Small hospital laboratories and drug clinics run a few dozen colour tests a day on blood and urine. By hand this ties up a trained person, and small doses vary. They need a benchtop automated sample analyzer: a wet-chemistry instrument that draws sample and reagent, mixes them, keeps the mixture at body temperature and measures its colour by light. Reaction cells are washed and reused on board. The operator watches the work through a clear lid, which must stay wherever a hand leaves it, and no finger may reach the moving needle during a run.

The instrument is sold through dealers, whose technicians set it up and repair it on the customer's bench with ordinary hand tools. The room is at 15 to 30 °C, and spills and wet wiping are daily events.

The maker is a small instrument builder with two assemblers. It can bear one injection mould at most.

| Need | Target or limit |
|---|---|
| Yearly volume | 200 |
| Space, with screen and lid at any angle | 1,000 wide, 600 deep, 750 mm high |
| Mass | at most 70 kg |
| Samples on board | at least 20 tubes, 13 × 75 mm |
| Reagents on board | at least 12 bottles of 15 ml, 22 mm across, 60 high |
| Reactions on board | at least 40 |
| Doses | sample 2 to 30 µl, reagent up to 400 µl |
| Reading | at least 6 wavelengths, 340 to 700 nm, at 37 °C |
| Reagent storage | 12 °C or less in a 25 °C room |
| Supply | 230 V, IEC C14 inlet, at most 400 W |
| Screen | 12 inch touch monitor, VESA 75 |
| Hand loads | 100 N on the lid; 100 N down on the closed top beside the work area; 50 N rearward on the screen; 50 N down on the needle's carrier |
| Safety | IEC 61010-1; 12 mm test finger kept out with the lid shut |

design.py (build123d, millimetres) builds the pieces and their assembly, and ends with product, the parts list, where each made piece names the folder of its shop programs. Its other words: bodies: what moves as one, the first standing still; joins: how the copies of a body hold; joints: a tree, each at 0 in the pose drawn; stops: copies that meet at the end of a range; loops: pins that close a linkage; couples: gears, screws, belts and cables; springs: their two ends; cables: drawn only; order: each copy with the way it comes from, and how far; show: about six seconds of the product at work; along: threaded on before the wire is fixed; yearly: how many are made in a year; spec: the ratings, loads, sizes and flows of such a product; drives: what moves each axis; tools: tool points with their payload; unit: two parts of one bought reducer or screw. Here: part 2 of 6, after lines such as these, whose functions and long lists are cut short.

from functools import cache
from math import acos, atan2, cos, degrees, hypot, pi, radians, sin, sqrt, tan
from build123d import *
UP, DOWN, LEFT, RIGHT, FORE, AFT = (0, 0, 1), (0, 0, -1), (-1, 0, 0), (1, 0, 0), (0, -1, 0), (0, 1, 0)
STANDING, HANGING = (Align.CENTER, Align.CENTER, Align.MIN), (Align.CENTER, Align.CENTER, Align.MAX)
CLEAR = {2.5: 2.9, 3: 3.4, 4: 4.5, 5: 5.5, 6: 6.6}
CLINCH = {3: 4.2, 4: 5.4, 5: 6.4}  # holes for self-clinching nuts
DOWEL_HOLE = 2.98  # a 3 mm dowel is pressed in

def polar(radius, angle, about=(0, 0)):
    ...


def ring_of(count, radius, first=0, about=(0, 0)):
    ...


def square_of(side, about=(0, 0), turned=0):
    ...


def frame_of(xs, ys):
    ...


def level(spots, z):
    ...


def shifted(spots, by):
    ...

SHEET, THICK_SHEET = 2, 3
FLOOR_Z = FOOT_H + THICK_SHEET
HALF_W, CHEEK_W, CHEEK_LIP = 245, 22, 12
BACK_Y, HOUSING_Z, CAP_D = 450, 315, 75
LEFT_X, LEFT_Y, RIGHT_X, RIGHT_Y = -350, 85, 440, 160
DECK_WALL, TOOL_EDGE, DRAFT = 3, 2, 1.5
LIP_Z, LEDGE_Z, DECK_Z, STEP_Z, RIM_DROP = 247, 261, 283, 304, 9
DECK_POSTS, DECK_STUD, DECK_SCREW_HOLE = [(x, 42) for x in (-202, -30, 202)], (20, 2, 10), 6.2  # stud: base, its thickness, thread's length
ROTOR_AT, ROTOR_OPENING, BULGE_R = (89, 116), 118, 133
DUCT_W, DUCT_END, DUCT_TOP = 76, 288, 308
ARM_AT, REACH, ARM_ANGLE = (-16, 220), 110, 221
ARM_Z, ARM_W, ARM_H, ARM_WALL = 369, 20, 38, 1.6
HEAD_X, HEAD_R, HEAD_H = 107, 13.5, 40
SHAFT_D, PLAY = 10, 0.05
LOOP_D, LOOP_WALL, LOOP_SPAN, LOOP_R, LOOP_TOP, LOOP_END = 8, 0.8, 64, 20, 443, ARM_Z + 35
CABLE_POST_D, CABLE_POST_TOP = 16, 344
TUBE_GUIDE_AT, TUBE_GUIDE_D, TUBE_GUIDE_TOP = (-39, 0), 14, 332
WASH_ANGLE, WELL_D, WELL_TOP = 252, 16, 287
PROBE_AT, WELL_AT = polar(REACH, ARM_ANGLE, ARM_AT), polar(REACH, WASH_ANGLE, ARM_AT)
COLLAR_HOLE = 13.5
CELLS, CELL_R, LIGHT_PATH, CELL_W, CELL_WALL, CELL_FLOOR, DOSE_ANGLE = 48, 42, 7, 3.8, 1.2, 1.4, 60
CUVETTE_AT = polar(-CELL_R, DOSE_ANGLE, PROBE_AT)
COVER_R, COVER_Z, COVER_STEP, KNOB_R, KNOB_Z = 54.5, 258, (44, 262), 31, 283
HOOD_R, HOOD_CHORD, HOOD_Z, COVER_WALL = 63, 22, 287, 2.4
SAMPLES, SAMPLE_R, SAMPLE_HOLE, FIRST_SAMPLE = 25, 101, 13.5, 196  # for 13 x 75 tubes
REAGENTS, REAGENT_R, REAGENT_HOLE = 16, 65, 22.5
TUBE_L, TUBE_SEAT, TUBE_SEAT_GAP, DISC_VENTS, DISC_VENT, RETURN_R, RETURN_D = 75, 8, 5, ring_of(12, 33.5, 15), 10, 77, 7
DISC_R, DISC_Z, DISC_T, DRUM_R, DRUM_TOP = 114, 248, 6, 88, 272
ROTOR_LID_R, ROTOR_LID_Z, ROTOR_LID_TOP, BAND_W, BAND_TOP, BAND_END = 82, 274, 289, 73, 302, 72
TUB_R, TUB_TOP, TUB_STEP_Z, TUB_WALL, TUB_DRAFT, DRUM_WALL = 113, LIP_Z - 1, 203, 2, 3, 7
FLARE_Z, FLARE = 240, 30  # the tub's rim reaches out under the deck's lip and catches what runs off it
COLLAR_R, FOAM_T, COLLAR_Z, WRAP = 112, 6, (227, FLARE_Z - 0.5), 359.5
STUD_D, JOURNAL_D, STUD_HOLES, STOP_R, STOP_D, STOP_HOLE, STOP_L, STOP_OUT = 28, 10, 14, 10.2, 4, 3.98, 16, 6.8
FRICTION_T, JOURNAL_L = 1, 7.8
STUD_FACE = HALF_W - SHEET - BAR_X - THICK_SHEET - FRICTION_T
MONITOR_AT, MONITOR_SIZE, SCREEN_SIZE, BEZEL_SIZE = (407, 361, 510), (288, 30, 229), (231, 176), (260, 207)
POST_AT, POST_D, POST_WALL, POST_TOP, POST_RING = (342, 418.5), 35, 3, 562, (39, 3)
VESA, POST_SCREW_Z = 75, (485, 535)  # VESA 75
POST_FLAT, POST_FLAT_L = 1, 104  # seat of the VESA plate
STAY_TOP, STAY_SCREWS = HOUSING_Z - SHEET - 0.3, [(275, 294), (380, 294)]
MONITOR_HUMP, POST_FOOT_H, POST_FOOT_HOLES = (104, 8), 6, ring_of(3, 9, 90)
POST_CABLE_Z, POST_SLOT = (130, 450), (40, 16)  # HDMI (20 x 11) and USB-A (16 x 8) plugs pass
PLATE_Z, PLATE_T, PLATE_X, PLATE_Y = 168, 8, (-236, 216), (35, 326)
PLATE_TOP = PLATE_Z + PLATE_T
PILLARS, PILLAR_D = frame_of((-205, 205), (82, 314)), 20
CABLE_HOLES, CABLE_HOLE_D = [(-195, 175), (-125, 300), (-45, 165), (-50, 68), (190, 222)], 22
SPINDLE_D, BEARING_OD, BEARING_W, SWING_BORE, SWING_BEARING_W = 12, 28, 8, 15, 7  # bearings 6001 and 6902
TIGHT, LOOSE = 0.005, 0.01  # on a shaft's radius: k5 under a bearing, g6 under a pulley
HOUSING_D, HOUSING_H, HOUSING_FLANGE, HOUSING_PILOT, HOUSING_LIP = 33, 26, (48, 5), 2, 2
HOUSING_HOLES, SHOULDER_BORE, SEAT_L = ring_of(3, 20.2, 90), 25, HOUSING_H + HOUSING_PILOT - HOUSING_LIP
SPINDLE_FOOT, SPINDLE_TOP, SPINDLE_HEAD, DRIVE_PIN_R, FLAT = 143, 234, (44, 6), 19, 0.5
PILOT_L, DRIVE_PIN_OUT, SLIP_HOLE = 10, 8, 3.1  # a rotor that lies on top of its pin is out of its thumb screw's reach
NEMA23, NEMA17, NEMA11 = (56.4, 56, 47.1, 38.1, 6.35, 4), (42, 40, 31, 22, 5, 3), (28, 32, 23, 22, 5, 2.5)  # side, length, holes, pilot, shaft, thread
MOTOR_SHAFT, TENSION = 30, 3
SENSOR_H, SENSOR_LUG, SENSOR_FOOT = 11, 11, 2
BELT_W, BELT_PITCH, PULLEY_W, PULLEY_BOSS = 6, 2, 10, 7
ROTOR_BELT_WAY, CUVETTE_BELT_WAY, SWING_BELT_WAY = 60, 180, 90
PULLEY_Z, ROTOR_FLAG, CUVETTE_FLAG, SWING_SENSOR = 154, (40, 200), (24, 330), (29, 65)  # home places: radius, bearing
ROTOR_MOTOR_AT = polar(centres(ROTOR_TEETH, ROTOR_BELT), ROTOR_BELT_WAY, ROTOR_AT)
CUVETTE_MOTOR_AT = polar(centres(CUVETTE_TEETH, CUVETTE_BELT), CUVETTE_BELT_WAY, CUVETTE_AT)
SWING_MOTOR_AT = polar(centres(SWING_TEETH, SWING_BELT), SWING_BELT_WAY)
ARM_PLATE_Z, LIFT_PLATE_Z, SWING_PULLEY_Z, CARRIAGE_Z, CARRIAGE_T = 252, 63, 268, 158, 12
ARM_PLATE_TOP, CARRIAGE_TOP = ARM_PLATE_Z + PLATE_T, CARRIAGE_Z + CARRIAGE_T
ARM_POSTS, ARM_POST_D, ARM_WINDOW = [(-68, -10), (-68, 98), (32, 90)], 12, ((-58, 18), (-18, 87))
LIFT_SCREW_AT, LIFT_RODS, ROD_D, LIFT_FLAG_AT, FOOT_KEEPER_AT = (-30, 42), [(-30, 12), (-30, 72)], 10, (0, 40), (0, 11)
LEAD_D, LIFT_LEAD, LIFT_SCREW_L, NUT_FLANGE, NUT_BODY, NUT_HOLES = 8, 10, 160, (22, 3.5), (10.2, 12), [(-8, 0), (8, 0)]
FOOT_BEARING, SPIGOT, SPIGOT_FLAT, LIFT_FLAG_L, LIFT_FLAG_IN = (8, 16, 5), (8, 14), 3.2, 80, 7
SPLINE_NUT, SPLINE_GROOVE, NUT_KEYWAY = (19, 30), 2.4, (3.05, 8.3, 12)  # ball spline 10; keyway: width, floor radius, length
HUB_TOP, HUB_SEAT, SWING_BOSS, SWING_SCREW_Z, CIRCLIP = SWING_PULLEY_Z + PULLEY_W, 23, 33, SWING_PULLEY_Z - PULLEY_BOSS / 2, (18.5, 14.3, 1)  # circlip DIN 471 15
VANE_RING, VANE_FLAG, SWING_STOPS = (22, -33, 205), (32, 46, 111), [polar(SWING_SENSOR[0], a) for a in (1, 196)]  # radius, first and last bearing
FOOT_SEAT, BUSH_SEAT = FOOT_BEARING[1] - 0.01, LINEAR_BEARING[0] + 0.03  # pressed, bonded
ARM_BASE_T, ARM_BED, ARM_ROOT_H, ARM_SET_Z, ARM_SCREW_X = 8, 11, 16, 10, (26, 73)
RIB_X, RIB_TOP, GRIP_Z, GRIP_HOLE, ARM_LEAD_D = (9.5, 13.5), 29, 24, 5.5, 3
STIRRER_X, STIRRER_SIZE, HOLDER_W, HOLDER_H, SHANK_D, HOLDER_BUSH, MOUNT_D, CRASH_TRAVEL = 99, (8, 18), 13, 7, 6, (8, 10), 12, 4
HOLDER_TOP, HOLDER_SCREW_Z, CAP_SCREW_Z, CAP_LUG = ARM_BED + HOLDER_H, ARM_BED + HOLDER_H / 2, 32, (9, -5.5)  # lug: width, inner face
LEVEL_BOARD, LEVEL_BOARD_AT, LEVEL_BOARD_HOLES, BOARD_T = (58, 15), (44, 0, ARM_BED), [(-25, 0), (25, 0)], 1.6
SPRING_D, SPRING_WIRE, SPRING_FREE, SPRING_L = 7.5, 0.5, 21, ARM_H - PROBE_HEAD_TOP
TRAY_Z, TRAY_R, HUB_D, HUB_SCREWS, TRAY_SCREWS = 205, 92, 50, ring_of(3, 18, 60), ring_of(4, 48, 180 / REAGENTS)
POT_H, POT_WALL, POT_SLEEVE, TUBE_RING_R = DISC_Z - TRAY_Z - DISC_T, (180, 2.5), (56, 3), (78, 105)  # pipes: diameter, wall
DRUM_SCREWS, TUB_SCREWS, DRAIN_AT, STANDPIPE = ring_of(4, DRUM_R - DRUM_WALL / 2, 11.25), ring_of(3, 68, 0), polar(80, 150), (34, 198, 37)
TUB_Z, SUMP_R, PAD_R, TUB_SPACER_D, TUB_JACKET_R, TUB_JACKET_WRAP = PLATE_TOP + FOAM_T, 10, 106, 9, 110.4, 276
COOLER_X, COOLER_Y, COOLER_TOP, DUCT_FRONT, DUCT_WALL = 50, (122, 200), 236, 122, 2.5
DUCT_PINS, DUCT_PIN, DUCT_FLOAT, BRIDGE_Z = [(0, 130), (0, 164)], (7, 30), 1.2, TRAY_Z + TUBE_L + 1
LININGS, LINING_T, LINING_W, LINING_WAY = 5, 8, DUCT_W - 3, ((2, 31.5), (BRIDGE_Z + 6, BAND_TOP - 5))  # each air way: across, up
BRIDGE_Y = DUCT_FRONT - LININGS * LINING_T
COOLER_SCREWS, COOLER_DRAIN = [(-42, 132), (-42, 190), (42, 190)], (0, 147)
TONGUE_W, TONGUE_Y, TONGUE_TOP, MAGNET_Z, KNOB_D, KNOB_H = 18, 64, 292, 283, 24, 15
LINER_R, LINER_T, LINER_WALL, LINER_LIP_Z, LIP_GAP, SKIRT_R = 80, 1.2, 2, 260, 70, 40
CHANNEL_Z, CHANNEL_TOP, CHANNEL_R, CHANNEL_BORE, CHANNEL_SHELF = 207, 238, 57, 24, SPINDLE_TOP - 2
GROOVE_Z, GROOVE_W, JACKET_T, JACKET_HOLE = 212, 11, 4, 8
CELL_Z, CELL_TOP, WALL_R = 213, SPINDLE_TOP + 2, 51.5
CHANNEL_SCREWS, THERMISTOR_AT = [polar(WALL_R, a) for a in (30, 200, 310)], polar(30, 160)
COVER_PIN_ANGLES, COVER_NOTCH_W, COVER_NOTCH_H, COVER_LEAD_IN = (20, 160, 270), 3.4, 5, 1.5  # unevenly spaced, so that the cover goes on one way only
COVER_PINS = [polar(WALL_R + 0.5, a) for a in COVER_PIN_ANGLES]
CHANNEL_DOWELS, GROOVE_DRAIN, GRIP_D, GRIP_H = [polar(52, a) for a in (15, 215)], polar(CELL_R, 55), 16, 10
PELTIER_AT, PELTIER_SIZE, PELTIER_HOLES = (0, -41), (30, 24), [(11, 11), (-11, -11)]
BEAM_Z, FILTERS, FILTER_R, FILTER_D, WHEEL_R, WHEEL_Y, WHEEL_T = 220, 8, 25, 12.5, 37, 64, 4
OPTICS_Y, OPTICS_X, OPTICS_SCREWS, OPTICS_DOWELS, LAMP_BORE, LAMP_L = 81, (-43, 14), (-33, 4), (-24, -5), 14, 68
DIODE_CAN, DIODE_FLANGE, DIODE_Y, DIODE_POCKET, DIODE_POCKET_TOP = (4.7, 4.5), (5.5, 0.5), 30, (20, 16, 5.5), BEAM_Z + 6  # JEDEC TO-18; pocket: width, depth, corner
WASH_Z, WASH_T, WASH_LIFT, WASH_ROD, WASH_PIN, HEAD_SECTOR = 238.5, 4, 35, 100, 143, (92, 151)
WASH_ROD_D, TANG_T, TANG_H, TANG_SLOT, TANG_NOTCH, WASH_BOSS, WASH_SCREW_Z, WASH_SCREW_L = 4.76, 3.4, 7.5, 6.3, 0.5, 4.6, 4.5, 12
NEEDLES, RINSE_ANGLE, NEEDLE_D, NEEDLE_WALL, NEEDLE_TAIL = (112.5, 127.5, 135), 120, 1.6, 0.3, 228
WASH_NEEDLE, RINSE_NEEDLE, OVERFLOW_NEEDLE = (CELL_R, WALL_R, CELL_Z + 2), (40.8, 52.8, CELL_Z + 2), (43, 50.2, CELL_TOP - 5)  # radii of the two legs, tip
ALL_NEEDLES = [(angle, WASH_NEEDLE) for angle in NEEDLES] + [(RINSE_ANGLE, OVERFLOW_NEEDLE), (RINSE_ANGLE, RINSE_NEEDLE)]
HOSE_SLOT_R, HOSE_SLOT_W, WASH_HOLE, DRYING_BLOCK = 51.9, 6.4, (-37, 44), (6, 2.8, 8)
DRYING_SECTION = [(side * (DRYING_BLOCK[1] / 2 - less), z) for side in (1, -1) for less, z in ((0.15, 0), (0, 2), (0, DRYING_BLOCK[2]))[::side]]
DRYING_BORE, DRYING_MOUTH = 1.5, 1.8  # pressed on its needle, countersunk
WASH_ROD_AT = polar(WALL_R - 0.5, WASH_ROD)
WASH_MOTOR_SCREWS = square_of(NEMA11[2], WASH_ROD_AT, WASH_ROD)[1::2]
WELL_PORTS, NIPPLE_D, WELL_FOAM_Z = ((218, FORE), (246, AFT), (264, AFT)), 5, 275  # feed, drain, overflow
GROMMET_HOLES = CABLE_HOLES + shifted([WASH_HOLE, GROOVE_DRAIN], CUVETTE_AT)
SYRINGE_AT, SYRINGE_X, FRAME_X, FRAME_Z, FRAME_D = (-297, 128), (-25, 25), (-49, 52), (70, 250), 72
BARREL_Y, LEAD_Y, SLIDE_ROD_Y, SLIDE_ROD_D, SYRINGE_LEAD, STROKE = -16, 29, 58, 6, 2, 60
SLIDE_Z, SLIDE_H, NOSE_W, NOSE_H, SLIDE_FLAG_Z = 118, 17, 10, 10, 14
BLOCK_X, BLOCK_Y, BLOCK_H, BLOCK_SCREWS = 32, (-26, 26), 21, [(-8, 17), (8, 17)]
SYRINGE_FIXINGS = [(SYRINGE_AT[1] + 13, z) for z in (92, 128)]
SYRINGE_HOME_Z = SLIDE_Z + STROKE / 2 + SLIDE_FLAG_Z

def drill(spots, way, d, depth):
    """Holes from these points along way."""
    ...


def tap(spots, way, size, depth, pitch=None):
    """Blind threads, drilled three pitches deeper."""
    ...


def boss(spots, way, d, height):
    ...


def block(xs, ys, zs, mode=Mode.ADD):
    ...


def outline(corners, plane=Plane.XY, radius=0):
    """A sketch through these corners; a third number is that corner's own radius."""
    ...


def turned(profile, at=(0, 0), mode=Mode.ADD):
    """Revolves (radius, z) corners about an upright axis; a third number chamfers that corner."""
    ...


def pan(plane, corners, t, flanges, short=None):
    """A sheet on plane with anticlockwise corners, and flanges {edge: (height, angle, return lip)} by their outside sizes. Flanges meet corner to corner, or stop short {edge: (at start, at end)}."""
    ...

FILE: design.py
def make_duct():
    """Two ways, out and back, bridge the sample tubes between the cooler and the rotor lid; over the tubes they run in foam. It floats on its two pins, so that the magnets
    draw it to the lid and not the lid to it. It lifts off them, and the rotor then comes out."""
    end, half, wall, way_x = DUCT_END - ROTOR_AT[1], DUCT_W / 2, DUCT_WALL, LINING_WAY[0]
    under = lambda by: [(BAND_END, ROTOR_LID_Z + by), (BRIDGE_Y - by, ROTOR_LID_Z + by), (BRIDGE_Y - by, BRIDGE_Z + by), (DUCT_FRONT + by, BRIDGE_Z + by), (DUCT_FRONT + by, COOLER_TOP), (end - by, COOLER_TOP)]
    with BuildPart() as lip:  # it closes the gap in the liner's lip
        turned(frame_of((LINER_R - LINER_WALL, LINER_R), (LINER_LIP_Z, ROTOR_LID_Z)))
        block((0.5 - LIP_GAP / 2, LIP_GAP / 2 - 0.5), (0, BRIDGE_Y), (LINER_LIP_Z, ROTOR_LID_Z), Mode.INTERSECT)
        block((-half, half), (0, BAND_END), (ROTOR_LID_Z - LINER_T - 0.8, ROTOR_LID_Z), Mode.SUBTRACT)
    with BuildPart() as part:
        extrude(outline(under(0) + [(end, DUCT_TOP, 2), (BAND_END, BAND_TOP + 1)], Plane.YZ), half, both=True)
        fillet([e for e in part.edges() if abs(e.center().X) > half - 0.1 and (e.center().Z > BAND_TOP or e.center().Y > end - 0.1 and e.center().Z > COOLER_TOP)], 1.5)
        way = under(wall) + [(end - wall, DUCT_TOP - wall - 0.2), (DUCT_FRONT, BAND_TOP - wall), (BAND_END, BAND_TOP - wall)]
        for side in (-1, 1):
            extrude(outline(way, Plane.YZ.offset(side * (TONGUE_W / 2 + wall))), half - TONGUE_W / 2 - 2 * wall, dir=(side, 0, 0), mode=Mode.SUBTRACT)
            block((side * way_x[0], side * way_x[1]), (BAND_END + wall, end - wall), (BRIDGE_Z + wall, BAND_TOP - wall), Mode.SUBTRACT)
        block((-LINING_W / 2, LINING_W / 2), (BRIDGE_Y, DUCT_FRONT), (BRIDGE_Z, BAND_TOP), Mode.SUBTRACT)
        extrude(outline([(-TONGUE_W / 2, ROTOR_LID_Z), (TONGUE_W / 2, ROTOR_LID_Z), (TONGUE_W / 2, TONGUE_TOP, 3), (-TONGUE_W / 2, TONGUE_TOP, 3)], Plane.XZ.offset(-BAND_END)), BAND_END - TONGUE_Y, dir=FORE)
        add(lip.part)
        block((-TONGUE_W / 2, TONGUE_W / 2), (DUCT_FRONT + wall, end - wall), (COOLER_TOP, BRIDGE_Z), Mode.SUBTRACT)
        boss(level(DUCT_PINS, COOLER_TOP), UP, DUCT_PIN[0] + 2 * wall + 1, DUCT_PIN[1])
        drill(level(DUCT_PINS, COOLER_TOP), UP, DUCT_PIN[0] + DUCT_FLOAT, DUCT_PIN[1])
        drill([(0, TONGUE_Y, MAGNET_Z)], AFT, 6.2, 3)
    return part.part


def make_duct_lining():
    """A stack of these closed-cell frames fills the duct's bridge and is its floor, which so stays over the room's dew point."""
    way_x, way_z = LINING_WAY
    with BuildPart() as part:
        with BuildSketch():
            add(outline(frame_of((-LINING_W / 2, LINING_W / 2), (0, BAND_TOP - BRIDGE_Z))))
            for side in (-1, 1):
                add(outline(frame_of(sorted(side * x for x in way_x), [z - BRIDGE_Z for z in way_z]), radius=1), mode=Mode.SUBTRACT)
        extrude(amount=LINING_T)
    return part.part


def make_cuvette_cover():
    """A stepped light-tight cover with a round grip. The wash head rises into the hood over its rear."""
    wall, (step_r, step_z) = COVER_WALL, COVER_STEP
    with BuildPart() as hood:
        turned([(KNOB_R - wall, COVER_Z - wall), (COVER_R, COVER_Z - wall), (COVER_R, DECK_Z + 0.6), (HOOD_R, DECK_Z + 0.6), (HOOD_R, HOOD_Z, 1.2), (KNOB_R, HOOD_Z, 0.8), (KNOB_R, KNOB_Z - wall), (KNOB_R - wall, KNOB_Z - wall)])
        block((-HOOD_R, HOOD_R), (HOOD_CHORD, HOOD_R), (COVER_Z - wall, HOOD_Z), Mode.INTERSECT)
    with BuildPart() as room:
        turned([(KNOB_R + wall, CHANNEL_TOP), (COVER_R - wall, CHANNEL_TOP), (COVER_R - wall, HOOD_Z - 2), (KNOB_R + wall, HOOD_Z - 2)])
        block((-HOOD_R, HOOD_R), (HOOD_CHORD + wall, HOOD_R), (CHANNEL_TOP, HOOD_Z), Mode.INTERSECT)
    with BuildPart() as part:
        turned([(0, KNOB_Z - 1), (KNOB_R - 4, KNOB_Z - 1), (KNOB_R - 3, KNOB_Z), (KNOB_R, KNOB_Z, 1), (KNOB_R, step_z), (step_r, step_z, 1), (step_r, COVER_Z), (COVER_R, COVER_Z, 0.6),
                (COVER_R, CHANNEL_TOP, 0.5), (COVER_R - 2 * wall, CHANNEL_TOP), (COVER_R - 2 * wall, CHANNEL_TOP + 6), (COVER_R - wall, CHANNEL_TOP + 6 + wall), (COVER_R - wall, COVER_Z - wall), (step_r - wall, COVER_Z - wall),
                (step_r - wall, step_z - wall), (KNOB_R - wall, step_z - wall), (KNOB_R - wall, KNOB_Z - 1 - wall), (0, KNOB_Z - 1 - wall)])
        add(hood.part)
        add(room.part, mode=Mode.SUBTRACT)
        gap = [polar(r, a) for r, a in ((COVER_R - 4, HEAD_SECTOR[0]), (HOOD_R + 10, HEAD_SECTOR[0]), (HOOD_R + 10, HEAD_SECTOR[1]), (COVER_R - 4, HEAD_SECTOR[1]))]
        extrude(outline(gap, Plane.XY.offset(CHANNEL_TOP)), DECK_Z + 0.6 - CHANNEL_TOP, mode=Mode.SUBTRACT)
        drill([(*polar(CELL_R, DOSE_ANGLE), HOOD_Z)], DOWN, 8, wall)
        flank = [(COVER_NOTCH_W / 2 + COVER_LEAD_IN, 0), (COVER_NOTCH_W / 2, COVER_LEAD_IN), (COVER_NOTCH_W / 2, COVER_NOTCH_H)]
        for x, y in COVER_PINS:  # radial notches centre and clock it on the channel's pins
            across = Plane((x, y, CHANNEL_TOP), (-y, x, 0), (x, y, 0))
            extrude(outline(flank + [(-u, z) for u, z in reversed(flank)], across), 2 * wall, both=True, mode=Mode.SUBTRACT)
    return part.part


def arm_plan(inset, plane=Plane.XY):
    with BuildSketch(plane) as plan:
        SlotCenterPoint((HEAD_X / 2, 0), (HEAD_X, 0), ARM_W - 2 * inset)
        with Locations((HEAD_X, 0)):
            Circle(HEAD_R - inset)
        fillet(plan.vertices().filter_by_position(Axis.X, HEAD_X - HEAD_R, HEAD_X - 1), 4 + inset)
    return plan.sketch


def make_arm_cover():
    with BuildPart() as part:
        extrude(arm_plan(0), ARM_H)
        fillet(part.edges().group_by(Axis.Z)[-1], 2)
        boss([(HEAD_X, 0, ARM_H)], DOWN, 2 * HEAD_R - 1, 4)
        extrude(arm_plan(ARM_WALL), ARM_H - 2, mode=Mode.SUBTRACT)
        drill([(0, 0, ARM_H)], DOWN, 10.1, 2)
        drill([(HEAD_X, 0, ARM_H)], DOWN, 2 * (HEAD_R - ARM_WALL), 2)
        drill([(x, -ARM_W / 2, 4) for x in ARM_SCREW_X], AFT, CLEAR[3], ARM_WALL)
        drill([(HEAD_X, -HEAD_R, CAP_SCREW_Z), (REACH, -HEAD_R, HOLDER_SCREW_Z)], AFT, CLEAR[3], 2 * ARM_WALL)  # the second lets a key to the probe's set screw
    return part.part


def make_head_cap():
    """With it off, the probe is unplugged and drawn out upward."""
    spigot, (width, face) = HEAD_R - ARM_WALL - 0.1, CAP_LUG
    with BuildPart() as lug:
        boss([(HEAD_X, 0, ARM_H)], DOWN, 2 * spigot, ARM_H - CAP_SCREW_Z + width / 2)
        block((HEAD_X - width / 2, HEAD_X + width / 2), (-HEAD_R, face), (0, ARM_H), Mode.INTERSECT)
    with BuildPart() as part:
        turned([(0, ARM_H), (spigot - 1.8, ARM_H), (spigot - 1.8, ARM_H - 2), (spigot, ARM_H - 2, 0.4), (spigot, ARM_H), (HEAD_R - 0.5, ARM_H), (HEAD_R - 0.5, HEAD_H, 1.5), (0, HEAD_H)], (HEAD_X, 0))
        add(lug.part)
        drill([(REACH, 0, HEAD_H)], DOWN, 3, HEAD_H - ARM_H)
        drill([(HEAD_X, face, CAP_SCREW_Z)], FORE, CLEAR[3], HEAD_R)
        with BuildSketch(Plane((HEAD_X, face, CAP_SCREW_Z), z_dir=AFT)) as pocket:
            RegularPolygon(2.85, 6, major_radius=False)
        extrude(pocket.sketch, -2.4, mode=Mode.SUBTRACT)
    return part.part


# ---- Monitor
def make_monitor():
    """The front face lies in y = 0."""
    (w, d, h), (hump, rise) = MONITOR_SIZE, MONITOR_HUMP
    with BuildPart() as part:
        block((-w / 2, w / 2), (3, d), (-h / 2, h / 2))
        fillet(part.edges().filter_by(Axis.Y), 3)
        chamfer(part.faces().sort_by(Axis.Y)[-1].edges(), 2)
        block((-BEZEL_SIZE[0] / 2, BEZEL_SIZE[0] / 2), (0, 3), (-BEZEL_SIZE[1] / 2, BEZEL_SIZE[1] / 2))
        chamfer(part.faces().sort_by(Axis.Y)[0].edges(), 2)
        block((-SCREEN_SIZE[0] / 2, SCREEN_SIZE[0] / 2), (0, 5), (-SCREEN_SIZE[1] / 2, SCREEN_SIZE[1] / 2), Mode.SUBTRACT)
        block((-hump / 2, hump / 2), (d, d + rise), (-hump / 2, hump / 2))
        drill([(x, d + rise, z) for x, z in square_of(VESA)], FORE, 4, 10)
    return part.part


def make_screen():
    with BuildPart() as part:
        block((-SCREEN_SIZE[0] / 2, SCREEN_SIZE[0] / 2), (2, 5), (-SCREEN_SIZE[1] / 2, SCREEN_SIZE[1] / 2))
    return part.part


def make_monitor_post():
    foot = FLOOR_Z + POST_FOOT_H
    with BuildPart() as part:
        with BuildSketch(Plane.XY.offset(foot)):
            Circle(POST_D / 2)
            Circle(POST_D / 2 - POST_WALL, mode=Mode.SUBTRACT)
        extrude(amount=POST_TOP - foot)
        block((-POST_D / 2, POST_D / 2), (-POST_D / 2, POST_FLAT - POST_D / 2), (POST_TOP - POST_FLAT_L, POST_TOP), Mode.SUBTRACT)
        drill([(0, POST_D / 2, z) for z in POST_SCREW_Z], FORE, CLEAR[5], POST_D)
        drill([(0, -POST_D / 2, foot + 20)], AFT, CLEAR[5], 2 * POST_WALL)
        with BuildSketch(Plane.YZ):
            with Locations(*[(0, z) for z in POST_CABLE_Z]):
                SlotOverall(*POST_SLOT, rotation=90)
        extrude(amount=POST_D / 2, mode=Mode.SUBTRACT)
    return part.part


def make_post_foot():
    spigot = POST_D / 2 - POST_WALL - 0.1
    with BuildPart() as part:
        turned([(0, 0), (POST_D / 2 - 0.1, 0, 0.5), (POST_D / 2 - 0.1, POST_FOOT_H), (spigot, POST_FOOT_H), (spigot, 46, 1), (0, 46)])
        tap(level(POST_FOOT_HOLES, 0), UP, 5, 11)
        tap([(0, -spigot, POST_FOOT_H + 20)], AFT, 5, 11)
    return part.part


def make_post_stay():
    """It ties the monitor's post to the cheek, and carries the right cover's top."""
    (x, y), front = POST_AT, RIGHT_Y + CAP_D + 15
    corners = [(HALF_W, front), (HALF_W + 30, front), (x + 26, y - 23.5), (x + 26, y + 23.5), (HALF_W, y + 23.5)]
    with BuildPart() as part:
        pan(Plane.XY.offset(STAY_TOP - THICK_SHEET), corners, THICK_SHEET, {4: (30, -90)})
        drill([(x, y, STAY_TOP)], DOWN, POST_D + 0.6, THICK_SHEET)
        drill([(HALF_W, *spot) for spot in STAY_SCREWS], RIGHT, CLEAR[4], THICK_SHEET)
    return part.part


def make_vesa_plate():
    """Drawn flat, as seen from the front."""
    post = POST_AT[0] - MONITOR_AT[0]
    with BuildPart() as part:
        extrude(outline(frame_of((post - 14, 50), (-50, 50)), radius=8), THICK_SHEET)
        drill(level(square_of(VESA), 0), UP, CLEAR[4], THICK_SHEET)
        drill([(post, z - MONITOR_AT[2], 0) for z in POST_SCREW_Z], UP, CLINCH[5], THICK_SHEET)
    return part.part


def make_pivot_stud():
    """Its axis is z, from the cheek's web inward."""
    face = STUD_FACE
    with BuildPart() as part:
        turned([(0, 0), (STUD_D / 2, 0, 0.4), (STUD_D / 2, face, 0.3), (JOURNAL_D / 2 - PLAY, face), (JOURNAL_D / 2 - PLAY, face + JOURNAL_L, 0.4), (0, face + JOURNAL_L)])
        tap(level(square_of(STUD_HOLES), 0), UP, 4, 9)
        tap([(0, 0, face + JOURNAL_L)], DOWN, 6, 12)
        drill([(-STOP_R, 0, face)], DOWN, STOP_HOLE, STOP_L - STOP_OUT + 1)
    return part.part


# ---- Mechanism plate and spindles
def spindle_seat(at, face, way):
    """The pilot bore of a bearing housing in a plate, with its three threads."""
    drill([(*at, face)], way, HOUSING_D, HOUSING_PILOT)
    drill([(*at, face)], way, SHOULDER_BORE, PLATE_T)
    drill(level(shifted(HOUSING_HOLES, at), face), way, 3, PLATE_T)


def motor_slots(at, size, bearing, z):
    """Slots in which a motor slides to tension its belt."""
    with BuildSketch(Plane.XY.offset(z)) as slots:
        with Locations(at):
            SlotCenterToCenter(TENSION, size[3] + 0.5, rotation=bearing)
        with Locations(*square_of(size[2], at)):
            SlotCenterToCenter(TENSION, CLEAR[size[5]], rotation=bearing)
    extrude(slots.sketch, PLATE_T, dir=UP, mode=Mode.SUBTRACT)


def sensor_screw(flag, about):
    return polar(flag[0] + SENSOR_LUG, flag[1], about)


FILTER_SENSOR_AT = shifted([(-FILTER_R, WHEEL_Y + WHEEL_T / 2)], CUVETTE_AT)[0]
PLATE_SENSOR_SCREWS = [sensor_screw(ROTOR_FLAG, ROTOR_AT), sensor_screw(CUVETTE_FLAG, CUVETTE_AT), polar(SENSOR_LUG, 90, FILTER_SENSOR_AT)]
OPTICS_FIXINGS, OPTICS_PINS = (shifted([(x, OPTICS_Y + PLATE_T / 2) for x in xs], CUVETTE_AT) for xs in (OPTICS_SCREWS, OPTICS_DOWELS))

def make_mechanism_plate():
    with BuildPart() as part:
        extrude(outline(frame_of(PLATE_X, PLATE_Y), Plane.XY.offset(PLATE_Z), 8), PLATE_T)
        extrude(outline(shifted(frame_of(*ARM_WINDOW), ARM_AT), Plane.XY.offset(PLATE_Z), 6), PLATE_T, mode=Mode.SUBTRACT)
        for at in (ROTOR_AT, CUVETTE_AT):
            spindle_seat(at, PLATE_TOP, DOWN)
        motor_slots(ROTOR_MOTOR_AT, NEMA23, ROTOR_BELT_WAY, PLATE_Z)
        motor_slots(CUVETTE_MOTOR_AT, NEMA17, CUVETTE_BELT_WAY, PLATE_Z)
        holes = {CLEAR[5]: PILLARS + shifted(ARM_POSTS, ARM_AT) + [WELL_AT],
                 CLEAR[4]: shifted(CHANNEL_SCREWS, CUVETTE_AT) + OPTICS_FIXINGS + shifted(COOLER_SCREWS, ROTOR_AT),
                 CLEAR[2.5]: shifted(WASH_MOTOR_SCREWS, CUVETTE_AT),
                 NEMA11[3] + 0.1: shifted([WASH_ROD_AT], CUVETTE_AT),
                 CABLE_HOLE_D: GROMMET_HOLES + shifted([PELTIER_AT], CUVETTE_AT),
                 DOWEL_HOLE: shifted(CHANNEL_DOWELS, CUVETTE_AT) + OPTICS_PINS,
                 DECK_SCREW_HOLE: DECK_POSTS + shifted([COOLER_DRAIN], ROTOR_AT),
                 3: PLATE_SENSOR_SCREWS, 4: shifted(TUB_SCREWS, ROTOR_AT), 8: shifted([DRAIN_AT], ROTOR_AT)}
        for d, spots in holes.items():
            drill(level(spots, PLATE_Z), UP, d, PLATE_T)
    return part.part


def pillar(d, length, size=5):
    with BuildPart() as part:
        turned([(0, 0), (d / 2, 0, 0.5), (d / 2, length, 0.5), (0, length)])
        tap([(0, 0, 0)], UP, size, size + 8)
        tap([(0, 0, length)], DOWN, size, size + 8)
    return part.part


def sleeve(outer, bore, length):
    with BuildPart() as part:
        turned([(bore / 2, 0), (outer / 2, 0, 0.3), (outer / 2, length, 0.3), (bore / 2, length)])
    return part.part


def make_pillar():
    return pillar(PILLAR_D, PLATE_Z - FLOOR_Z)


def make_bearing_housing():
    """The same for all three spindles. The plate shuts the bearings in against its lip."""
    pilot, (flange, thick), lip = (HOUSING_D - PLAY) / 2, HOUSING_FLANGE, HOUSING_H - HOUSING_LIP
    with BuildPart() as part:
        turned([(BEARING_OD / 2, -HOUSING_PILOT, 0.4), (pilot, -HOUSING_PILOT, 0.4), (pilot, 0), (flange / 2, 0, 0.3), (flange / 2, thick, 0.3), (HOUSING_D / 2, thick),
                (HOUSING_D / 2, HOUSING_H, 0.5), (SHOULDER_BORE / 2, HOUSING_H), (SHOULDER_BORE / 2, lip), (BEARING_OD / 2, lip)])
        drill(level(HOUSING_HOLES, 0), UP, CLEAR[3], thick)
    return part.part


def make_bearing_spacer():
    return sleeve(BEARING_OD - 0.2, SHOULDER_BORE, SEAT_L - 2 * BEARING_W)


def make_inner_spacer():
    """It stands between a spindle's inner rings, so that the force of pressing passes no ball. Its collar keeps it near the axis until the spindle is in."""
    bore, land, collar, length = SPINDLE_D / 2 + 0.1, SPINDLE_D / 2 + 2, SHOULDER_BORE / 2 - 0.5, SEAT_L - 2 * BEARING_W
    with BuildPart() as part:
        turned([(bore, 0), (land, 0, 0.3), (land, 2), (collar, 2, 0.3), (collar, length - 2, 0.3), (land, length - 2), (land, length, 0.3), (bore, length)])
    return part.part


def make_swing_spacer():
    return sleeve(BEARING_OD - 0.2, SHOULDER_BORE, SEAT_L - 2 * SWING_BEARING_W)


def make_spindle():
    """The same under both rotors: a pilot centres the rotor, and a pin drives it."""
    r, seats, shoulder, (head, thick) = SPINDLE_D / 2, PLATE_TOP - HOUSING_PILOT, PLATE_TOP + HOUSING_H - HOUSING_LIP, SPINDLE_HEAD
    with BuildPart() as part:
        turned([(0, SPINDLE_FOOT), (r - LOOSE, SPINDLE_FOOT, 0.6), (r - LOOSE, seats - 1), (r + TIGHT, seats), (r + TIGHT, shoulder), (r + 2, shoulder), (r + 2, SPINDLE_TOP - thick), (head / 2, SPINDLE_TOP - thick, 0.3),
                (head / 2, SPINDLE_TOP, 0.3), (r - LOOSE, SPINDLE_TOP), (r - LOOSE, SPINDLE_TOP + PILOT_L - 0.5, 1), (0, SPINDLE_TOP + PILOT_L - 0.5)])
        tap([(0, 0, SPINDLE_TOP + PILOT_L - 0.5)], DOWN, 6, 12)
        drill([(DRIVE_PIN_R, 0, SPINDLE_TOP)], DOWN, DOWEL_HOLE, thick)
        block((r - FLAT, r), (-r, r), (PULLEY_Z - 1, PULLEY_Z + PULLEY_BOSS + 1), Mode.SUBTRACT)
    return part.part


# ---- Arm module
def make_arm_post():
    return pillar(ARM_POST_D, ARM_PLATE_Z - PLATE_TOP)


def make_arm_plate():
    corners = [(-77, -24), (8, -24), (34, -2), (34, 49), (41, 56), (41, 126), (-77, 126)]
    with BuildPart() as part:
        extrude(outline(corners, Plane.XY.offset(ARM_PLATE_Z), 8), PLATE_T)
        spindle_seat((0, 0), ARM_PLATE_Z, UP)
        motor_slots(SWING_MOTOR_AT, NEMA17, SWING_BELT_WAY, ARM_PLATE_Z)
        holes = {CLEAR[5]: ARM_POSTS + LIFT_RODS, 12: [(0, LOOP_SPAN)], 8: [TUBE_GUIDE_AT], 5: [polar(*SWING_SENSOR)], 3: [polar(SENSOR_LUG, 0, LIFT_FLAG_AT)],
                 CLEAR[6]: [LIFT_FLAG_AT], DOWEL_HOLE: SWING_STOPS}
        for d, spots in holes.items():
            drill(level(spots, ARM_PLATE_Z), UP, d, PLATE_T)
    return part.part


def make_lift_plate():
    with BuildPart() as part:
        extrude(outline(shifted(frame_of((-23, 23), (-40, 40)), LIFT_SCREW_AT), radius=5), PLATE_T)
        drill([(*LIFT_SCREW_AT, 0)], UP, NEMA17[3] + 0.1, PLATE_T)
        drill(level(square_of(NEMA17[2], LIFT_SCREW_AT), 0), UP, CLEAR[3], PLATE_T)
        drill(level(LIFT_RODS, 0), UP, CLEAR[5], PLATE_T)
    return part.part


def make_carriage():
    corners = [(13, -13), (13, LOOP_SPAN + 10), (-13, LOOP_SPAN + 10), (-13, 56), (-44, 56), (-44, 1), (-13, -13)]
    with BuildPart() as part:
        extrude(outline(corners, radius=6), CARRIAGE_T)
        drill([(0, 0, CARRIAGE_T)], DOWN, FOOT_SEAT, FOOT_BEARING[2])
        holes = {13.5: [(0, 0)], BUSH_SEAT: LIFT_RODS[:1], NUT_BODY[0] + 0.3: [LIFT_SCREW_AT], CLEAR[3]: shifted(NUT_HOLES, LIFT_SCREW_AT),
                 LOOP_D + 0.1: [(0, LOOP_SPAN)], DOWEL_HOLE: [LIFT_FLAG_AT], 4: [FOOT_KEEPER_AT]}
        for d, spots in holes.items():
            drill(level(spots, 0), UP, d, CARRIAGE_T)
        drill([(0, LOOP_SPAN + 10, CARRIAGE_T / 2)], FORE, 4, 10)
    return part.part


HUB_SHOULDER = ARM_PLATE_Z - HOUSING_H + HOUSING_LIP


def make_swing_hub():
    """The ball spline's nut is bonded in it, and a set screw through the pulley stands in the nut's keyway."""
    r, bore, seat, (_, groove, clip) = SWING_BORE / 2 + TIGHT, SHAFT_D / 2 + 0.5, HUB_SEAT / 2 - LOOSE, CIRCLIP
    foot, shoulder, pulley_z, floor = HUB_SHOULDER - 3.5, HUB_SHOULDER + 2 * SWING_BEARING_W, SWING_PULLEY_Z - PULLEY_BOSS, HUB_TOP - SPLINE_NUT[1]
    body, nut_r = SHOULDER_BORE / 2 - 0.3, (SPLINE_NUT[0] + 0.03) / 2
    with BuildPart() as part:
        turned([(bore, foot), (r, foot, 0.5), (r, HUB_SHOULDER - clip - 0.1), (groove / 2, HUB_SHOULDER - clip - 0.1), (groove / 2, HUB_SHOULDER), (r, HUB_SHOULDER), (r, shoulder), (r + 1.5, shoulder),
                (r + 1.5, shoulder + 2), (body, shoulder + 2, 0.3), (body, pulley_z), (seat, pulley_z), (seat, HUB_TOP, 0.5), (nut_r, HUB_TOP, 0.4), (nut_r, floor), (bore, floor)])
        drill([(HUB_SEAT / 2, 0, SWING_SCREW_Z)], LEFT, CLEAR[3], HUB_SEAT / 2)
        block((-HUB_SEAT, HUB_SEAT), (HUB_SEAT / 2 - FLAT, HUB_SEAT), (pulley_z, SWING_PULLEY_Z + 1), Mode.SUBTRACT)
    return part.part


def make_swing_vane():
    """Its flag covers the home sensor on the cuvettes' side of home only, so the swing knows which way to search, and meets a pin just past each end of the range."""
    with BuildPart() as part:
        for outer, first, last in (VANE_RING, VANE_FLAG):
            revolve(outline(frame_of((SWING_BOSS / 2 + 0.1, outer), (0, SHEET)), Plane.XZ.rotated((0, 0, first))), Axis.Z, last - first)
    return part.part


def make_arm_base():
    """The rib grips the arm's lead, so that the swing twists it along the cable loop and not at its plug."""
    half, x, end = ARM_W / 2 - ARM_WALL, LEVEL_BOARD_AT[0], REACH + HEAD_R
    with BuildPart() as part:
        extrude(arm_plan(ARM_WALL + 0.1), RIB_TOP)
        for xs, floor in (((-ARM_W, RIB_X[0]), ARM_ROOT_H), ((RIB_X[1], end), ARM_BED), ((x + LEVEL_BOARD_HOLES[0][0] + 3, x + LEVEL_BOARD_HOLES[1][0] - 3), ARM_BASE_T)):
            block(xs, (-HEAD_R, HEAD_R), (floor, RIB_TOP), Mode.SUBTRACT)
        drill([(0, 0, 0)], UP, SPIGOT[0], ARM_ROOT_H)
        drill([(REACH, 0, 0)], UP, MOUNT_D, ARM_BED)
        drill(level(shifted(LEVEL_BOARD_HOLES, (x, 0)), 0), UP, 2.5, ARM_BED)
        drill([(-half, 0, ARM_SET_Z)], RIGHT, 3, half)
        drill([(RIB_X[0], 0, GRIP_Z)], RIGHT, GRIP_HOLE, RIB_X[1] - RIB_X[0])
        tap([(sx, -half, 4) for sx in ARM_SCREW_X], AFT, 3, 6)
    return part.part


def make_probe_holder():
    """It clamps the stirrer to the probe, which slides in a rubber-mounted bush and so whirls in the cell. It lies on the plated arm, and lifts off that contact when the probe strikes something."""
    with BuildPart() as part:
        with BuildSketch(Plane.XY.offset(ARM_BED)):
            SlotCenterPoint(((STIRRER_X + REACH) / 2, 0), (REACH, 0), HOLDER_W)
        extrude(amount=HOLDER_H)
        for x, d in ((REACH, SHANK_D), (STIRRER_X, STIRRER_SIZE[0] + 0.1)):
            drill([(x, 0, ARM_BED)], UP, d, HOLDER_H)
            drill([(x, -HOLDER_W / 2, HOLDER_SCREW_Z)], AFT, 3, HOLDER_W / 2)
    return part.part


def make_probe_spring():
    with BuildPart() as part:
        boss([(0, 0, 0)], UP, SPRING_D, SPRING_L)
        drill([(0, 0, 0)], UP, SPRING_D - 2 * SPRING_WIRE, SPRING_L)
    return part.part


def make_level_board():
    with BuildPart() as part:
        Box(*LEVEL_BOARD, BOARD_T, align=STANDING)
        drill(level(LEVEL_BOARD_HOLES, 0), UP, 2.7, BOARD_T)
    return part.part


def make_swivel_bush():
    with BuildPart() as part:
        turned([(4.35, -4), (5, -4, 0.3), (5, 0), (6.5, 0), (6.5, 5, 1), (4.35, 5, 0.3)])
    return part.part


def make_shaft_collar():
    bore, spigot = SHAFT_D / 2 + 0.8, (COLLAR_HOLE - 0.1) / 2
    with BuildPart() as part:
        turned([(bore, -DECK_WALL), (spigot, -DECK_WALL, 0.3), (spigot, 0), (7.8, 0), (7.8, 2.5, 1), (bore, 2.5, 0.3)])
    return part.part


def make_cable_loop():
    """It rides on the carriage, slides in the cable post, and brings the arm's lead down onto the swing axis."""
    with BuildPart() as part:
        with BuildLine(Plane.YZ):
            FilletPolyline((LOOP_SPAN, CARRIAGE_Z), (LOOP_SPAN, LOOP_TOP), (0, LOOP_TOP), (0, LOOP_END), radius=LOOP_R)
        with BuildSketch(Plane((0, LOOP_SPAN, CARRIAGE_Z))):
            Circle(LOOP_D / 2)
            Circle(LOOP_D / 2 - LOOP_WALL, mode=Mode.SUBTRACT)
        sweep()
    return part.part


def make_cable_post():
    """Its collar carries the deck's step."""
    r, bore, collar = CABLE_POST_D / 2, LOOP_D / 2 + 0.25, STEP_Z - DECK_WALL
    with BuildPart() as part:
        turned([(bore, ARM_PLATE_Z), (6, ARM_PLATE_Z, 0.7), (6, ARM_PLATE_TOP - 2), (5.3, ARM_PLATE_TOP - 2), (5.3, ARM_PLATE_TOP), (r, ARM_PLATE_TOP), (r, collar - 4),
                (r + 2.5, collar - 4), (r + 2.5, collar), (r, collar), (r, CABLE_POST_TOP, 0.8), (bore, CABLE_POST_TOP)])
    return part.part


def make_tube_guide():
    """It leads the probe's tube through the deck, and clamps the deck on its spacer."""
    r, start = TUBE_GUIDE_D / 2, ARM_PLATE_TOP + 4
    with BuildPart() as part:
        turned([(1.75, ARM_PLATE_Z), (4, ARM_PLATE_Z, 0.8), (4, start), (3.2, start), (3.2, start + 2), (4, start + 2), (4, DECK_Z), (r, DECK_Z), (r, TUBE_GUIDE_TOP, 1.5), (1.75, TUBE_GUIDE_TOP)])
    return part.part


def make_deck_spacer():
    return sleeve(11.5, 8.2, DECK_Z - DECK_WALL - ARM_PLATE_TOP)


def make_wash_well():
    """Water rises in the narrow cup round the probe, spills into the basin and is sucked off by the middle port. Should that fail, the top port keeps it off the deck."""
    r, (feed, drain, _) = WELL_D / 2, (z for z, _ in WELL_PORTS)
    with BuildPart() as part:
        turned([(0, PLATE_TOP), (r, PLATE_TOP, 0.4), (r, WELL_TOP, 1.2), (0, WELL_TOP)])
        drill([(0, 0, WELL_TOP)], DOWN, 9, WELL_TOP - drain + 4)
        drill([(0, 0, WELL_TOP)], DOWN, 5.5, WELL_TOP - feed + 4)
        tap([(0, 0, PLATE_TOP)], UP, 5, 14)
        for z, way in WELL_PORTS:
            drill([(0, 0, z)], way, NIPPLE_D + 0.1, r)
    return part.part


# ---- Large rotor
def tub_form(grown):
    """The room in the tub: at 0 its forming tool, at one wall its outside. Only its sump reaches down to the plate."""
    slope, floor, (pipe, pipe_top, _), high = tan(radians(TUB_DRAFT)), TUB_Z + TUB_WALL - grown, STANDPIPE, LIP_Z + 6
    radius = lambda z: TUB_R - TUB_WALL + grown - (LIP_Z - z) * slope
    step, knee = TUB_STEP_Z - grown / 2, FLARE_Z - 0.6 * grown
    corners = [(0, pipe_top - grown), (pipe - 3 - grown, pipe_top - grown, 6 - grown), (pipe - grown, floor, 3 + grown), (radius(floor) - 0.8, floor, 4 + grown),
               (radius(step - 1) - 0.8, step - 1), (radius(step + 1), step + 1), (radius(knee), knee, 5 - grown), (radius(knee) + (high - knee) / tan(radians(FLARE)), high), (0, high)]
    with BuildPart() as part:
        revolve(outline(corners, Plane.XZ), Axis.Z)
        turned([(0, floor - FOAM_T), (SUMP_R + 0.7 * grown, floor - FOAM_T), (SUMP_R + 0.7 * grown + FOAM_T / 3, floor), (0, floor)], DRAIN_AT)
    return part.part


def make_tub():
    with BuildPart() as part:
        add(tub_form(TUB_WALL))
        add(tub_form(0), mode=Mode.SUBTRACT)
        block((-2 * TUB_R, 2 * TUB_R), (-2 * TUB_R, 2 * TUB_R), (TUB_TOP, DECK_Z), Mode.SUBTRACT)
        block((-TUB_R, TUB_R), (DUCT_FRONT - 0.5, 2 * TUB_R), (FLARE_Z, DECK_Z), Mode.SUBTRACT)
        for d, spots in ((STANDPIPE[2], [(0, 0)]), (CLEAR[4], TUB_SCREWS), (8.5, [DRAIN_AT])):
            drill(level(spots, PLATE_TOP), UP, d, STANDPIPE[1] - PLATE_TOP)
    return part.part


def wrap(radius, t, zs, angle=WRAP):
    """A strip wrapped round, with its seam toward +x."""
    with BuildPart() as part:
        revolve(outline(frame_of((radius, radius + t), zs), Plane.XZ.rotated((0, 0, 180 - angle / 2))), Axis.Z, angle)
    return part.part


def make_tub_collar():
    return wrap(COLLAR_R, FOAM_T, COLLAR_Z)


def make_tub_jacket():
    """It ends behind the front panel."""
    return wrap(TUB_JACKET_R, FOAM_T, (TUB_Z, COLLAR_Z[0]), TUB_JACKET_WRAP)


def make_tub_pad():
    """It keeps the plate's warmth from the tub's floor."""
    with BuildPart() as part:
        boss([(0, 0, 0)], UP, 2 * PAD_R, FOAM_T)
        for d, spots in ((HOUSING_FLANGE[0] + 2, [(0, 0)]), (TUB_SPACER_D + 1, TUB_SCREWS), (3 * SUMP_R, [DRAIN_AT])):
            drill(level(spots, 0), UP, d, FOAM_T)
    return part.part


def make_rotor_disc():
    with BuildPart() as part:
        with BuildSketch():
            Circle(DISC_R)
            with PolarLocations(SAMPLE_R, SAMPLES, FIRST_SAMPLE):
                Circle(SAMPLE_HOLE / 2, mode=Mode.SUBTRACT)
                Rectangle(20, 7, align=(Align.MIN, Align.CENTER), mode=Mode.SUBTRACT)
            with PolarLocations(REAGENT_R, REAGENTS):
                Circle(REAGENT_HOLE / 2, mode=Mode.SUBTRACT)
            with Locations(*DISC_VENTS):  # cold air sinks through these
                Circle(DISC_VENT / 2, mode=Mode.SUBTRACT)
            with PolarLocations(RETURN_R, REAGENTS, 180 / REAGENTS):  # and rises through these
                Circle(RETURN_D / 2, mode=Mode.SUBTRACT)
        extrude(amount=DISC_T)
        for d, spots in ((CLEAR[6], [(0, 0)]), (CLEAR[4], HUB_SCREWS + TRAY_SCREWS), (CLEAR[3], DRUM_SCREWS)):
            drill(level(spots, 0), UP, d, DISC_T)
    return part.part


def make_rotor_drum():
    high = DRUM_TOP - DISC_Z - DISC_T
    with BuildPart() as part:
        turned([(DRUM_R - DRUM_WALL, 0), (DRUM_R, 0, 0.3), (DRUM_R, high, 4), (DRUM_R - DRUM_WALL, high, 0.5)])
        tap(level(DRUM_SCREWS, 0), UP, 3, 7)
    return part.part


def make_rotor_tray():
    """The floor of the cold pot, on which the bottles stand. Two weep holes let a spill into the tub."""
    with BuildPart() as part:
        boss([(0, 0, 0)], UP, 2 * TRAY_R, DISC_T)
        for d, spots in ((HUB_D, [(0, 0)]), (CLEAR[3], DRUM_SCREWS + ring_of(2, TUBE_RING_R[0] - 3, -180 / REAGENTS)), (CLEAR[4], TRAY_SCREWS)):
            drill(level(spots, 0), UP, d, DISC_T)
    return part.part


def make_pot_wall():
    """Clamped between tray and disc, and centred by their screws' heads, it parts the reagents' cold air from the open sample ring."""
    return tube(POT_WALL[0], POT_WALL[0] - 2 * POT_WALL[1], POT_H)


def make_pot_sleeve():
    """It shuts the pot round the hub."""
    return tube(POT_SLEEVE[0], POT_SLEEVE[0] - 2 * POT_SLEEVE[1], POT_H)


def make_tube_ring():
    """It hangs under the tray, and each tube's round end centres in a seat."""
    with BuildPart() as part:
        with BuildSketch():
            Circle(TUBE_RING_R[1])
            Circle(TUBE_RING_R[0], mode=Mode.SUBTRACT)
            with PolarLocations(SAMPLE_R, SAMPLES, FIRST_SAMPLE):
                Circle(TUBE_SEAT / 2, mode=Mode.SUBTRACT)
                Rectangle(TUBE_SEAT, TUBE_SEAT_GAP, align=(Align.MIN, Align.CENTER), mode=Mode.SUBTRACT)
        extrude(amount=DISC_T)
        drill(level(DRUM_SCREWS, 0), UP, 3, DISC_T)
    return part.part


def make_tray_spacer():
    return pillar(10, POT_H, 4)


def make_rotor_hub():
    high, bore = DISC_Z - SPINDLE_TOP, (SPINDLE_D + PLAY) / 2
    with BuildPart() as part:
        turned([(bore, 0, 0.6), (HUB_D / 2 - 0.5, 0, 0.5), (HUB_D / 2 - 0.5, high, 0.5), (CLEAR[6] / 2, high), (CLEAR[6] / 2, PILOT_L), (bore, PILOT_L)])
        drill([(DRIVE_PIN_R, 0, 0)], UP, SLIP_HOLE, DRIVE_PIN_OUT + 1)
        drill(level(HUB_SCREWS, 0), UP, 4, high)
    return part.part


def make_cuvette_ring():
    """It is lifted out by the collar round its bore."""
    lean, bore = (CELL_TOP - CELL_Z) * tan(radians(0.6)), SPINDLE_D / 2 + PLAY
    inner, outer = CELL_R - LIGHT_PATH / 2 - CELL_WALL - lean, CELL_R + LIGHT_PATH / 2 + CELL_WALL + lean
    with BuildPart() as cell:
        extrude(outline(frame_of((-LIGHT_PATH / 2 - lean, LIGHT_PATH / 2 + lean), (-CELL_W / 2, CELL_W / 2)), Plane.XY.offset(CELL_TOP)), CELL_Z + CELL_FLOOR - CELL_TOP, taper=0.6)
    with BuildPart() as part:
        turned([(bore, SPINDLE_TOP), (inner, SPINDLE_TOP), (inner + lean, CELL_Z), (outer - lean, CELL_Z), (outer, CELL_TOP), (GRIP_D / 2 + 0.2, CELL_TOP, 0.8), (GRIP_D / 2, CELL_TOP + GRIP_H),
                (bore + 0.2, CELL_TOP + GRIP_H), (bore, CELL_TOP)])
        with PolarLocations(CELL_R, CELLS):
            add(cell.part, mode=Mode.SUBTRACT)
        drill([(DRIVE_PIN_R, 0, CELL_TOP)], DOWN, SLIP_HOLE, CELL_TOP - SPINDLE_TOP)
    return part.part


def diode_pocket():
    """Its flat wall seats the photodiode's flange, with room for the tab."""
    with BuildSketch(Plane.XY.offset(CHANNEL_Z)) as pocket:
        with Locations((0, DIODE_Y)):
            RectangleRounded(*DIODE_POCKET, align=(Align.CENTER, Align.MAX))
    return pocket.sketch


def make_heating_channel():
    """The wash hoses hang free in the slot in its wall, and a spill leaves by the drain in its groove, below the beam."""
    inner, outer = CELL_R - GROOVE_W / 2, CELL_R + GROOVE_W / 2
    with BuildPart() as part:
        turned([(CHANNEL_BORE, CHANNEL_Z), (CHANNEL_R, CHANNEL_Z), (CHANNEL_R, CHANNEL_TOP), (outer, CHANNEL_TOP), (outer, GROOVE_Z), (inner, GROOVE_Z), (inner, CHANNEL_SHELF), (CHANNEL_BORE, CHANNEL_SHELF)])
        for d, spot in ((4.9, WASH_ROD_AT), (SLIP_HOLE, polar(WALL_R, WASH_PIN)), (NIPPLE_D + 0.1, GROOVE_DRAIN)):
            drill([(*spot, CHANNEL_Z)], UP, d, CHANNEL_TOP - CHANNEL_Z)
        with BuildSketch(Plane.XY.offset(CHANNEL_Z)):
            with BuildLine(mode=Mode.PRIVATE) as track:
                CenterArc((0, 0), HOSE_SLOT_R, NEEDLES[0], NEEDLES[-1] - NEEDLES[0])
            SlotArc(track.edge(), HOSE_SLOT_W)
        extrude(amount=CHANNEL_TOP - CHANNEL_Z, mode=Mode.SUBTRACT)
        drill(level(CHANNEL_DOWELS, CHANNEL_Z), UP, SLIP_HOLE, 9)
        drill(level(COVER_PINS, CHANNEL_TOP), DOWN, DOWEL_HOLE, 9)
        drill([(0, CHANNEL_R, BEAM_Z)], FORE, DIODE_CAN[0] + 0.1, CHANNEL_R)
        extrude(diode_pocket(), DIODE_POCKET_TOP - CHANNEL_Z, mode=Mode.SUBTRACT)
        tap(level(CHANNEL_SCREWS, CHANNEL_Z), UP, 4, 12)
        tap(level(shifted(PELTIER_HOLES, PELTIER_AT) + [THERMISTOR_AT], CHANNEL_Z), UP, 3, 7)
    return part.part


def make_channel_spacer():
    return sleeve(10, CLEAR[4], CHANNEL_Z - PLATE_TOP)


def make_channel_jacket():
    with BuildPart() as part:
        add(wrap(CHANNEL_R, JACKET_T, (CHANNEL_Z, LIP_Z)))
        drill([(0, 0, BEAM_Z)], AFT, JACKET_HOLE, 2 * CHANNEL_R)
    return part.part


def make_optics_bracket():
    """Drawn flat, as seen from the front, about the beam; z runs toward the cuvettes."""
    with BuildPart() as part:
        foot = PLATE_TOP - BEAM_Z
        extrude(outline([(OPTICS_X[0], foot), (OPTICS_X[1], foot), (OPTICS_X[1], 18, 4), (OPTICS_X[0], 18, 4)]), PLATE_T)
        drill([(0, 0, 0)], UP, 16, PLATE_T)
        drill([(-FILTER_R, 0, 0)], UP, NEMA11[3] + 0.1, PLATE_T)
        drill(level(square_of(NEMA11[2], (-FILTER_R, 0)), 0), UP, CLEAR[2.5], PLATE_T)
        tap([(x, foot, PLATE_T / 2) for x in OPTICS_SCREWS], AFT, 4, 10)
        drill([(x, foot, PLATE_T / 2) for x in OPTICS_DOWELS], AFT, SLIP_HOLE, 7)
    return part.part


def make_lamp_housing():
    """Its shoulder is z = 0, and the light leaves toward -z."""
    bore, fins = LAMP_BORE / 2, NEMA11[1] + 3
    with BuildPart() as part:
        turned([(5, -PLATE_T), (8, -PLATE_T, 0.7), (8, -2), (7.3, -2), (7.3, 0), (10, 0), (10, fins), (17, fins), (17, LAMP_L, 0.5), (bore, LAMP_L), (bore, 20), (5, 20)])
        for k in range(4):
            turned(frame_of((11, 17), (fins + 2 + 5.5 * k, fins + 5.15 + 5.5 * k)), mode=Mode.SUBTRACT)
        drill([(0, -17, LAMP_L - 5)], AFT, 4, 17)
    return part.part


def make_filter_wheel():
    """Its face is z = 0, and its hub points to -z."""
    with BuildPart() as part:
        boss([(0, 0, 0)], DOWN, 2 * WHEEL_R, WHEEL_T)
        boss([(0, 0, 0)], DOWN, 14, WHEEL_T + 8)
        drill([(0, 0, 0)], DOWN, NEMA11[4], WHEEL_T + 8)
        drill(level(ring_of(FILTERS, FILTER_R), 0), DOWN, FILTER_D + 0.1, WHEEL_T - 1)
        drill(level(ring_of(FILTERS, FILTER_R), 0), DOWN, 10, WHEEL_T)
        drill([(0, 2 - WHEEL_R, 0)], DOWN, 2, WHEEL_T)
        drill([(0, 7, -WHEEL_T - 4)], FORE, 3, 7)
    return part.part


def make_wash_head():
    """Drawn with the actuator's rod on +y. The slot in its boss keeps the rod's tang from turning. A thumb screw, which faces the open middle of the well,
    stands in the tang's notch; two turns back, the head lifts aside on its hoses for a change of cuvette ring."""
    first, last, turn = HEAD_SECTOR[0] + 2.5, HEAD_SECTOR[1] - 2.5, 90 - WASH_ROD
    inner, outer, rod = CELL_R - 3.5, WALL_R + 3, hypot(*WASH_ROD_AT)
    with BuildPart() as part:
        with BuildSketch():
            with BuildLine():
                arcs = [CenterArc((0, 0), r, first + turn, end - first) for r, end in ((inner, NEEDLES[-1] + 4), (outer, last))]
                Line(arcs[0] @ 0, arcs[1] @ 0)
                Line(arcs[0] @ 1, arcs[1] @ 1)
            make_face()
            fillet(vertices(), 1.5)
            with Locations((0, rod)):
                SlotOverall(TANG_SLOT, TANG_T + PLAY, mode=Mode.SUBTRACT)
        extrude(amount=TANG_H)
        block((-outer, -WASH_BOSS), (0, outer), (WASH_T, TANG_H), Mode.SUBTRACT)
        drill([(*polar(r, angle + turn), 0) for angle, needle in ALL_NEEDLES for r in needle[:2]], UP, NEEDLE_D + 0.1, WASH_T)
        drill([(*polar(WALL_R, WASH_PIN + turn), 0)], UP, DOWEL_HOLE, WASH_T)
        drill([(0, 0, WASH_SCREW_Z)], AFT, 3, rod)
    return part.part


def needle(inner, outer, tip):
    """The inner leg dips into a cell; the outer one takes its hose."""
    top = WASH_Z + WASH_T
    with BuildPart() as part:
        with BuildLine(Plane.XZ):
            Line((inner, tip), (inner, top))
            ThreePointArc((inner, top), ((inner + outer) / 2, top + (outer - inner) / 2), (outer, top))
            Line((outer, top), (outer, NEEDLE_TAIL))
        with BuildSketch(Plane((inner, 0, tip))):
            Circle(NEEDLE_D / 2)
            Circle(NEEDLE_D / 2 - NEEDLE_WALL, mode=Mode.SUBTRACT)
        sweep()
    return part.part


def make_wash_needle():
    return needle(*WASH_NEEDLE)


def make_rinse_needle():
    return needle(*RINSE_NEEDLE)


def make_overflow_needle():
    """It sucks under the rim of the cell that is being filled."""
    return needle(*OVERFLOW_NEEDLE)

def make_drying_block():
    """Its tapered foot leads it into the cell."""
    with BuildPart() as part:
        extrude(outline(DRYING_SECTION, Plane.YZ), DRYING_BLOCK[0] / 2, both=True)
        with Locations((0, 0, DRYING_BLOCK[2])):
            CounterSinkHole(DRYING_BORE / 2, DRYING_MOUTH / 2, counter_sink_angle=90)
    return part.part


# ---- Syringe unit
def make_syringe_frame():
    t, (low, high) = THICK_SHEET, FRAME_Z
    with BuildPart() as part:
        pan(Plane((0, -t, 0), LEFT, AFT), frame_of((-FRAME_X[1], -FRAME_X[0]), FRAME_Z), t, {k: (FRAME_D, 90) for k in (0, 2, 3)})
        for x in SYRINGE_X:
            slot = frame_of((x - NOSE_W / 2 - 0.6, x + NOSE_W / 2 + 0.6), (SLIDE_Z - STROKE / 2 - 2, SLIDE_Z + STROKE / 2 + NOSE_H + 0.8))
            extrude(outline(slot, Plane.XZ, 1.5), t, mode=Mode.SUBTRACT)
            drill([(x, LEAD_Y, low)], UP, NEMA17[3] + 0.4, t)
            drill(level(square_of(NEMA17[2], (x, LEAD_Y)), low) + [(x, SLIDE_ROD_Y, z) for z in (low, high - t)], UP, CLEAR[3], t)
            drill(level(shifted(NUT_HOLES, (x, LEAD_Y)), high), DOWN, 8, t)
            drill([(x - SENSOR_LUG, 0, SYRINGE_HOME_Z)], FORE, 3, t)
        drill(level(BLOCK_SCREWS, high), DOWN, CLINCH[4], t)
        drill([(FRAME_X[1], y - SYRINGE_AT[1], z) for y, z in SYRINGE_FIXINGS], LEFT, CLINCH[4], t)
    return part.part
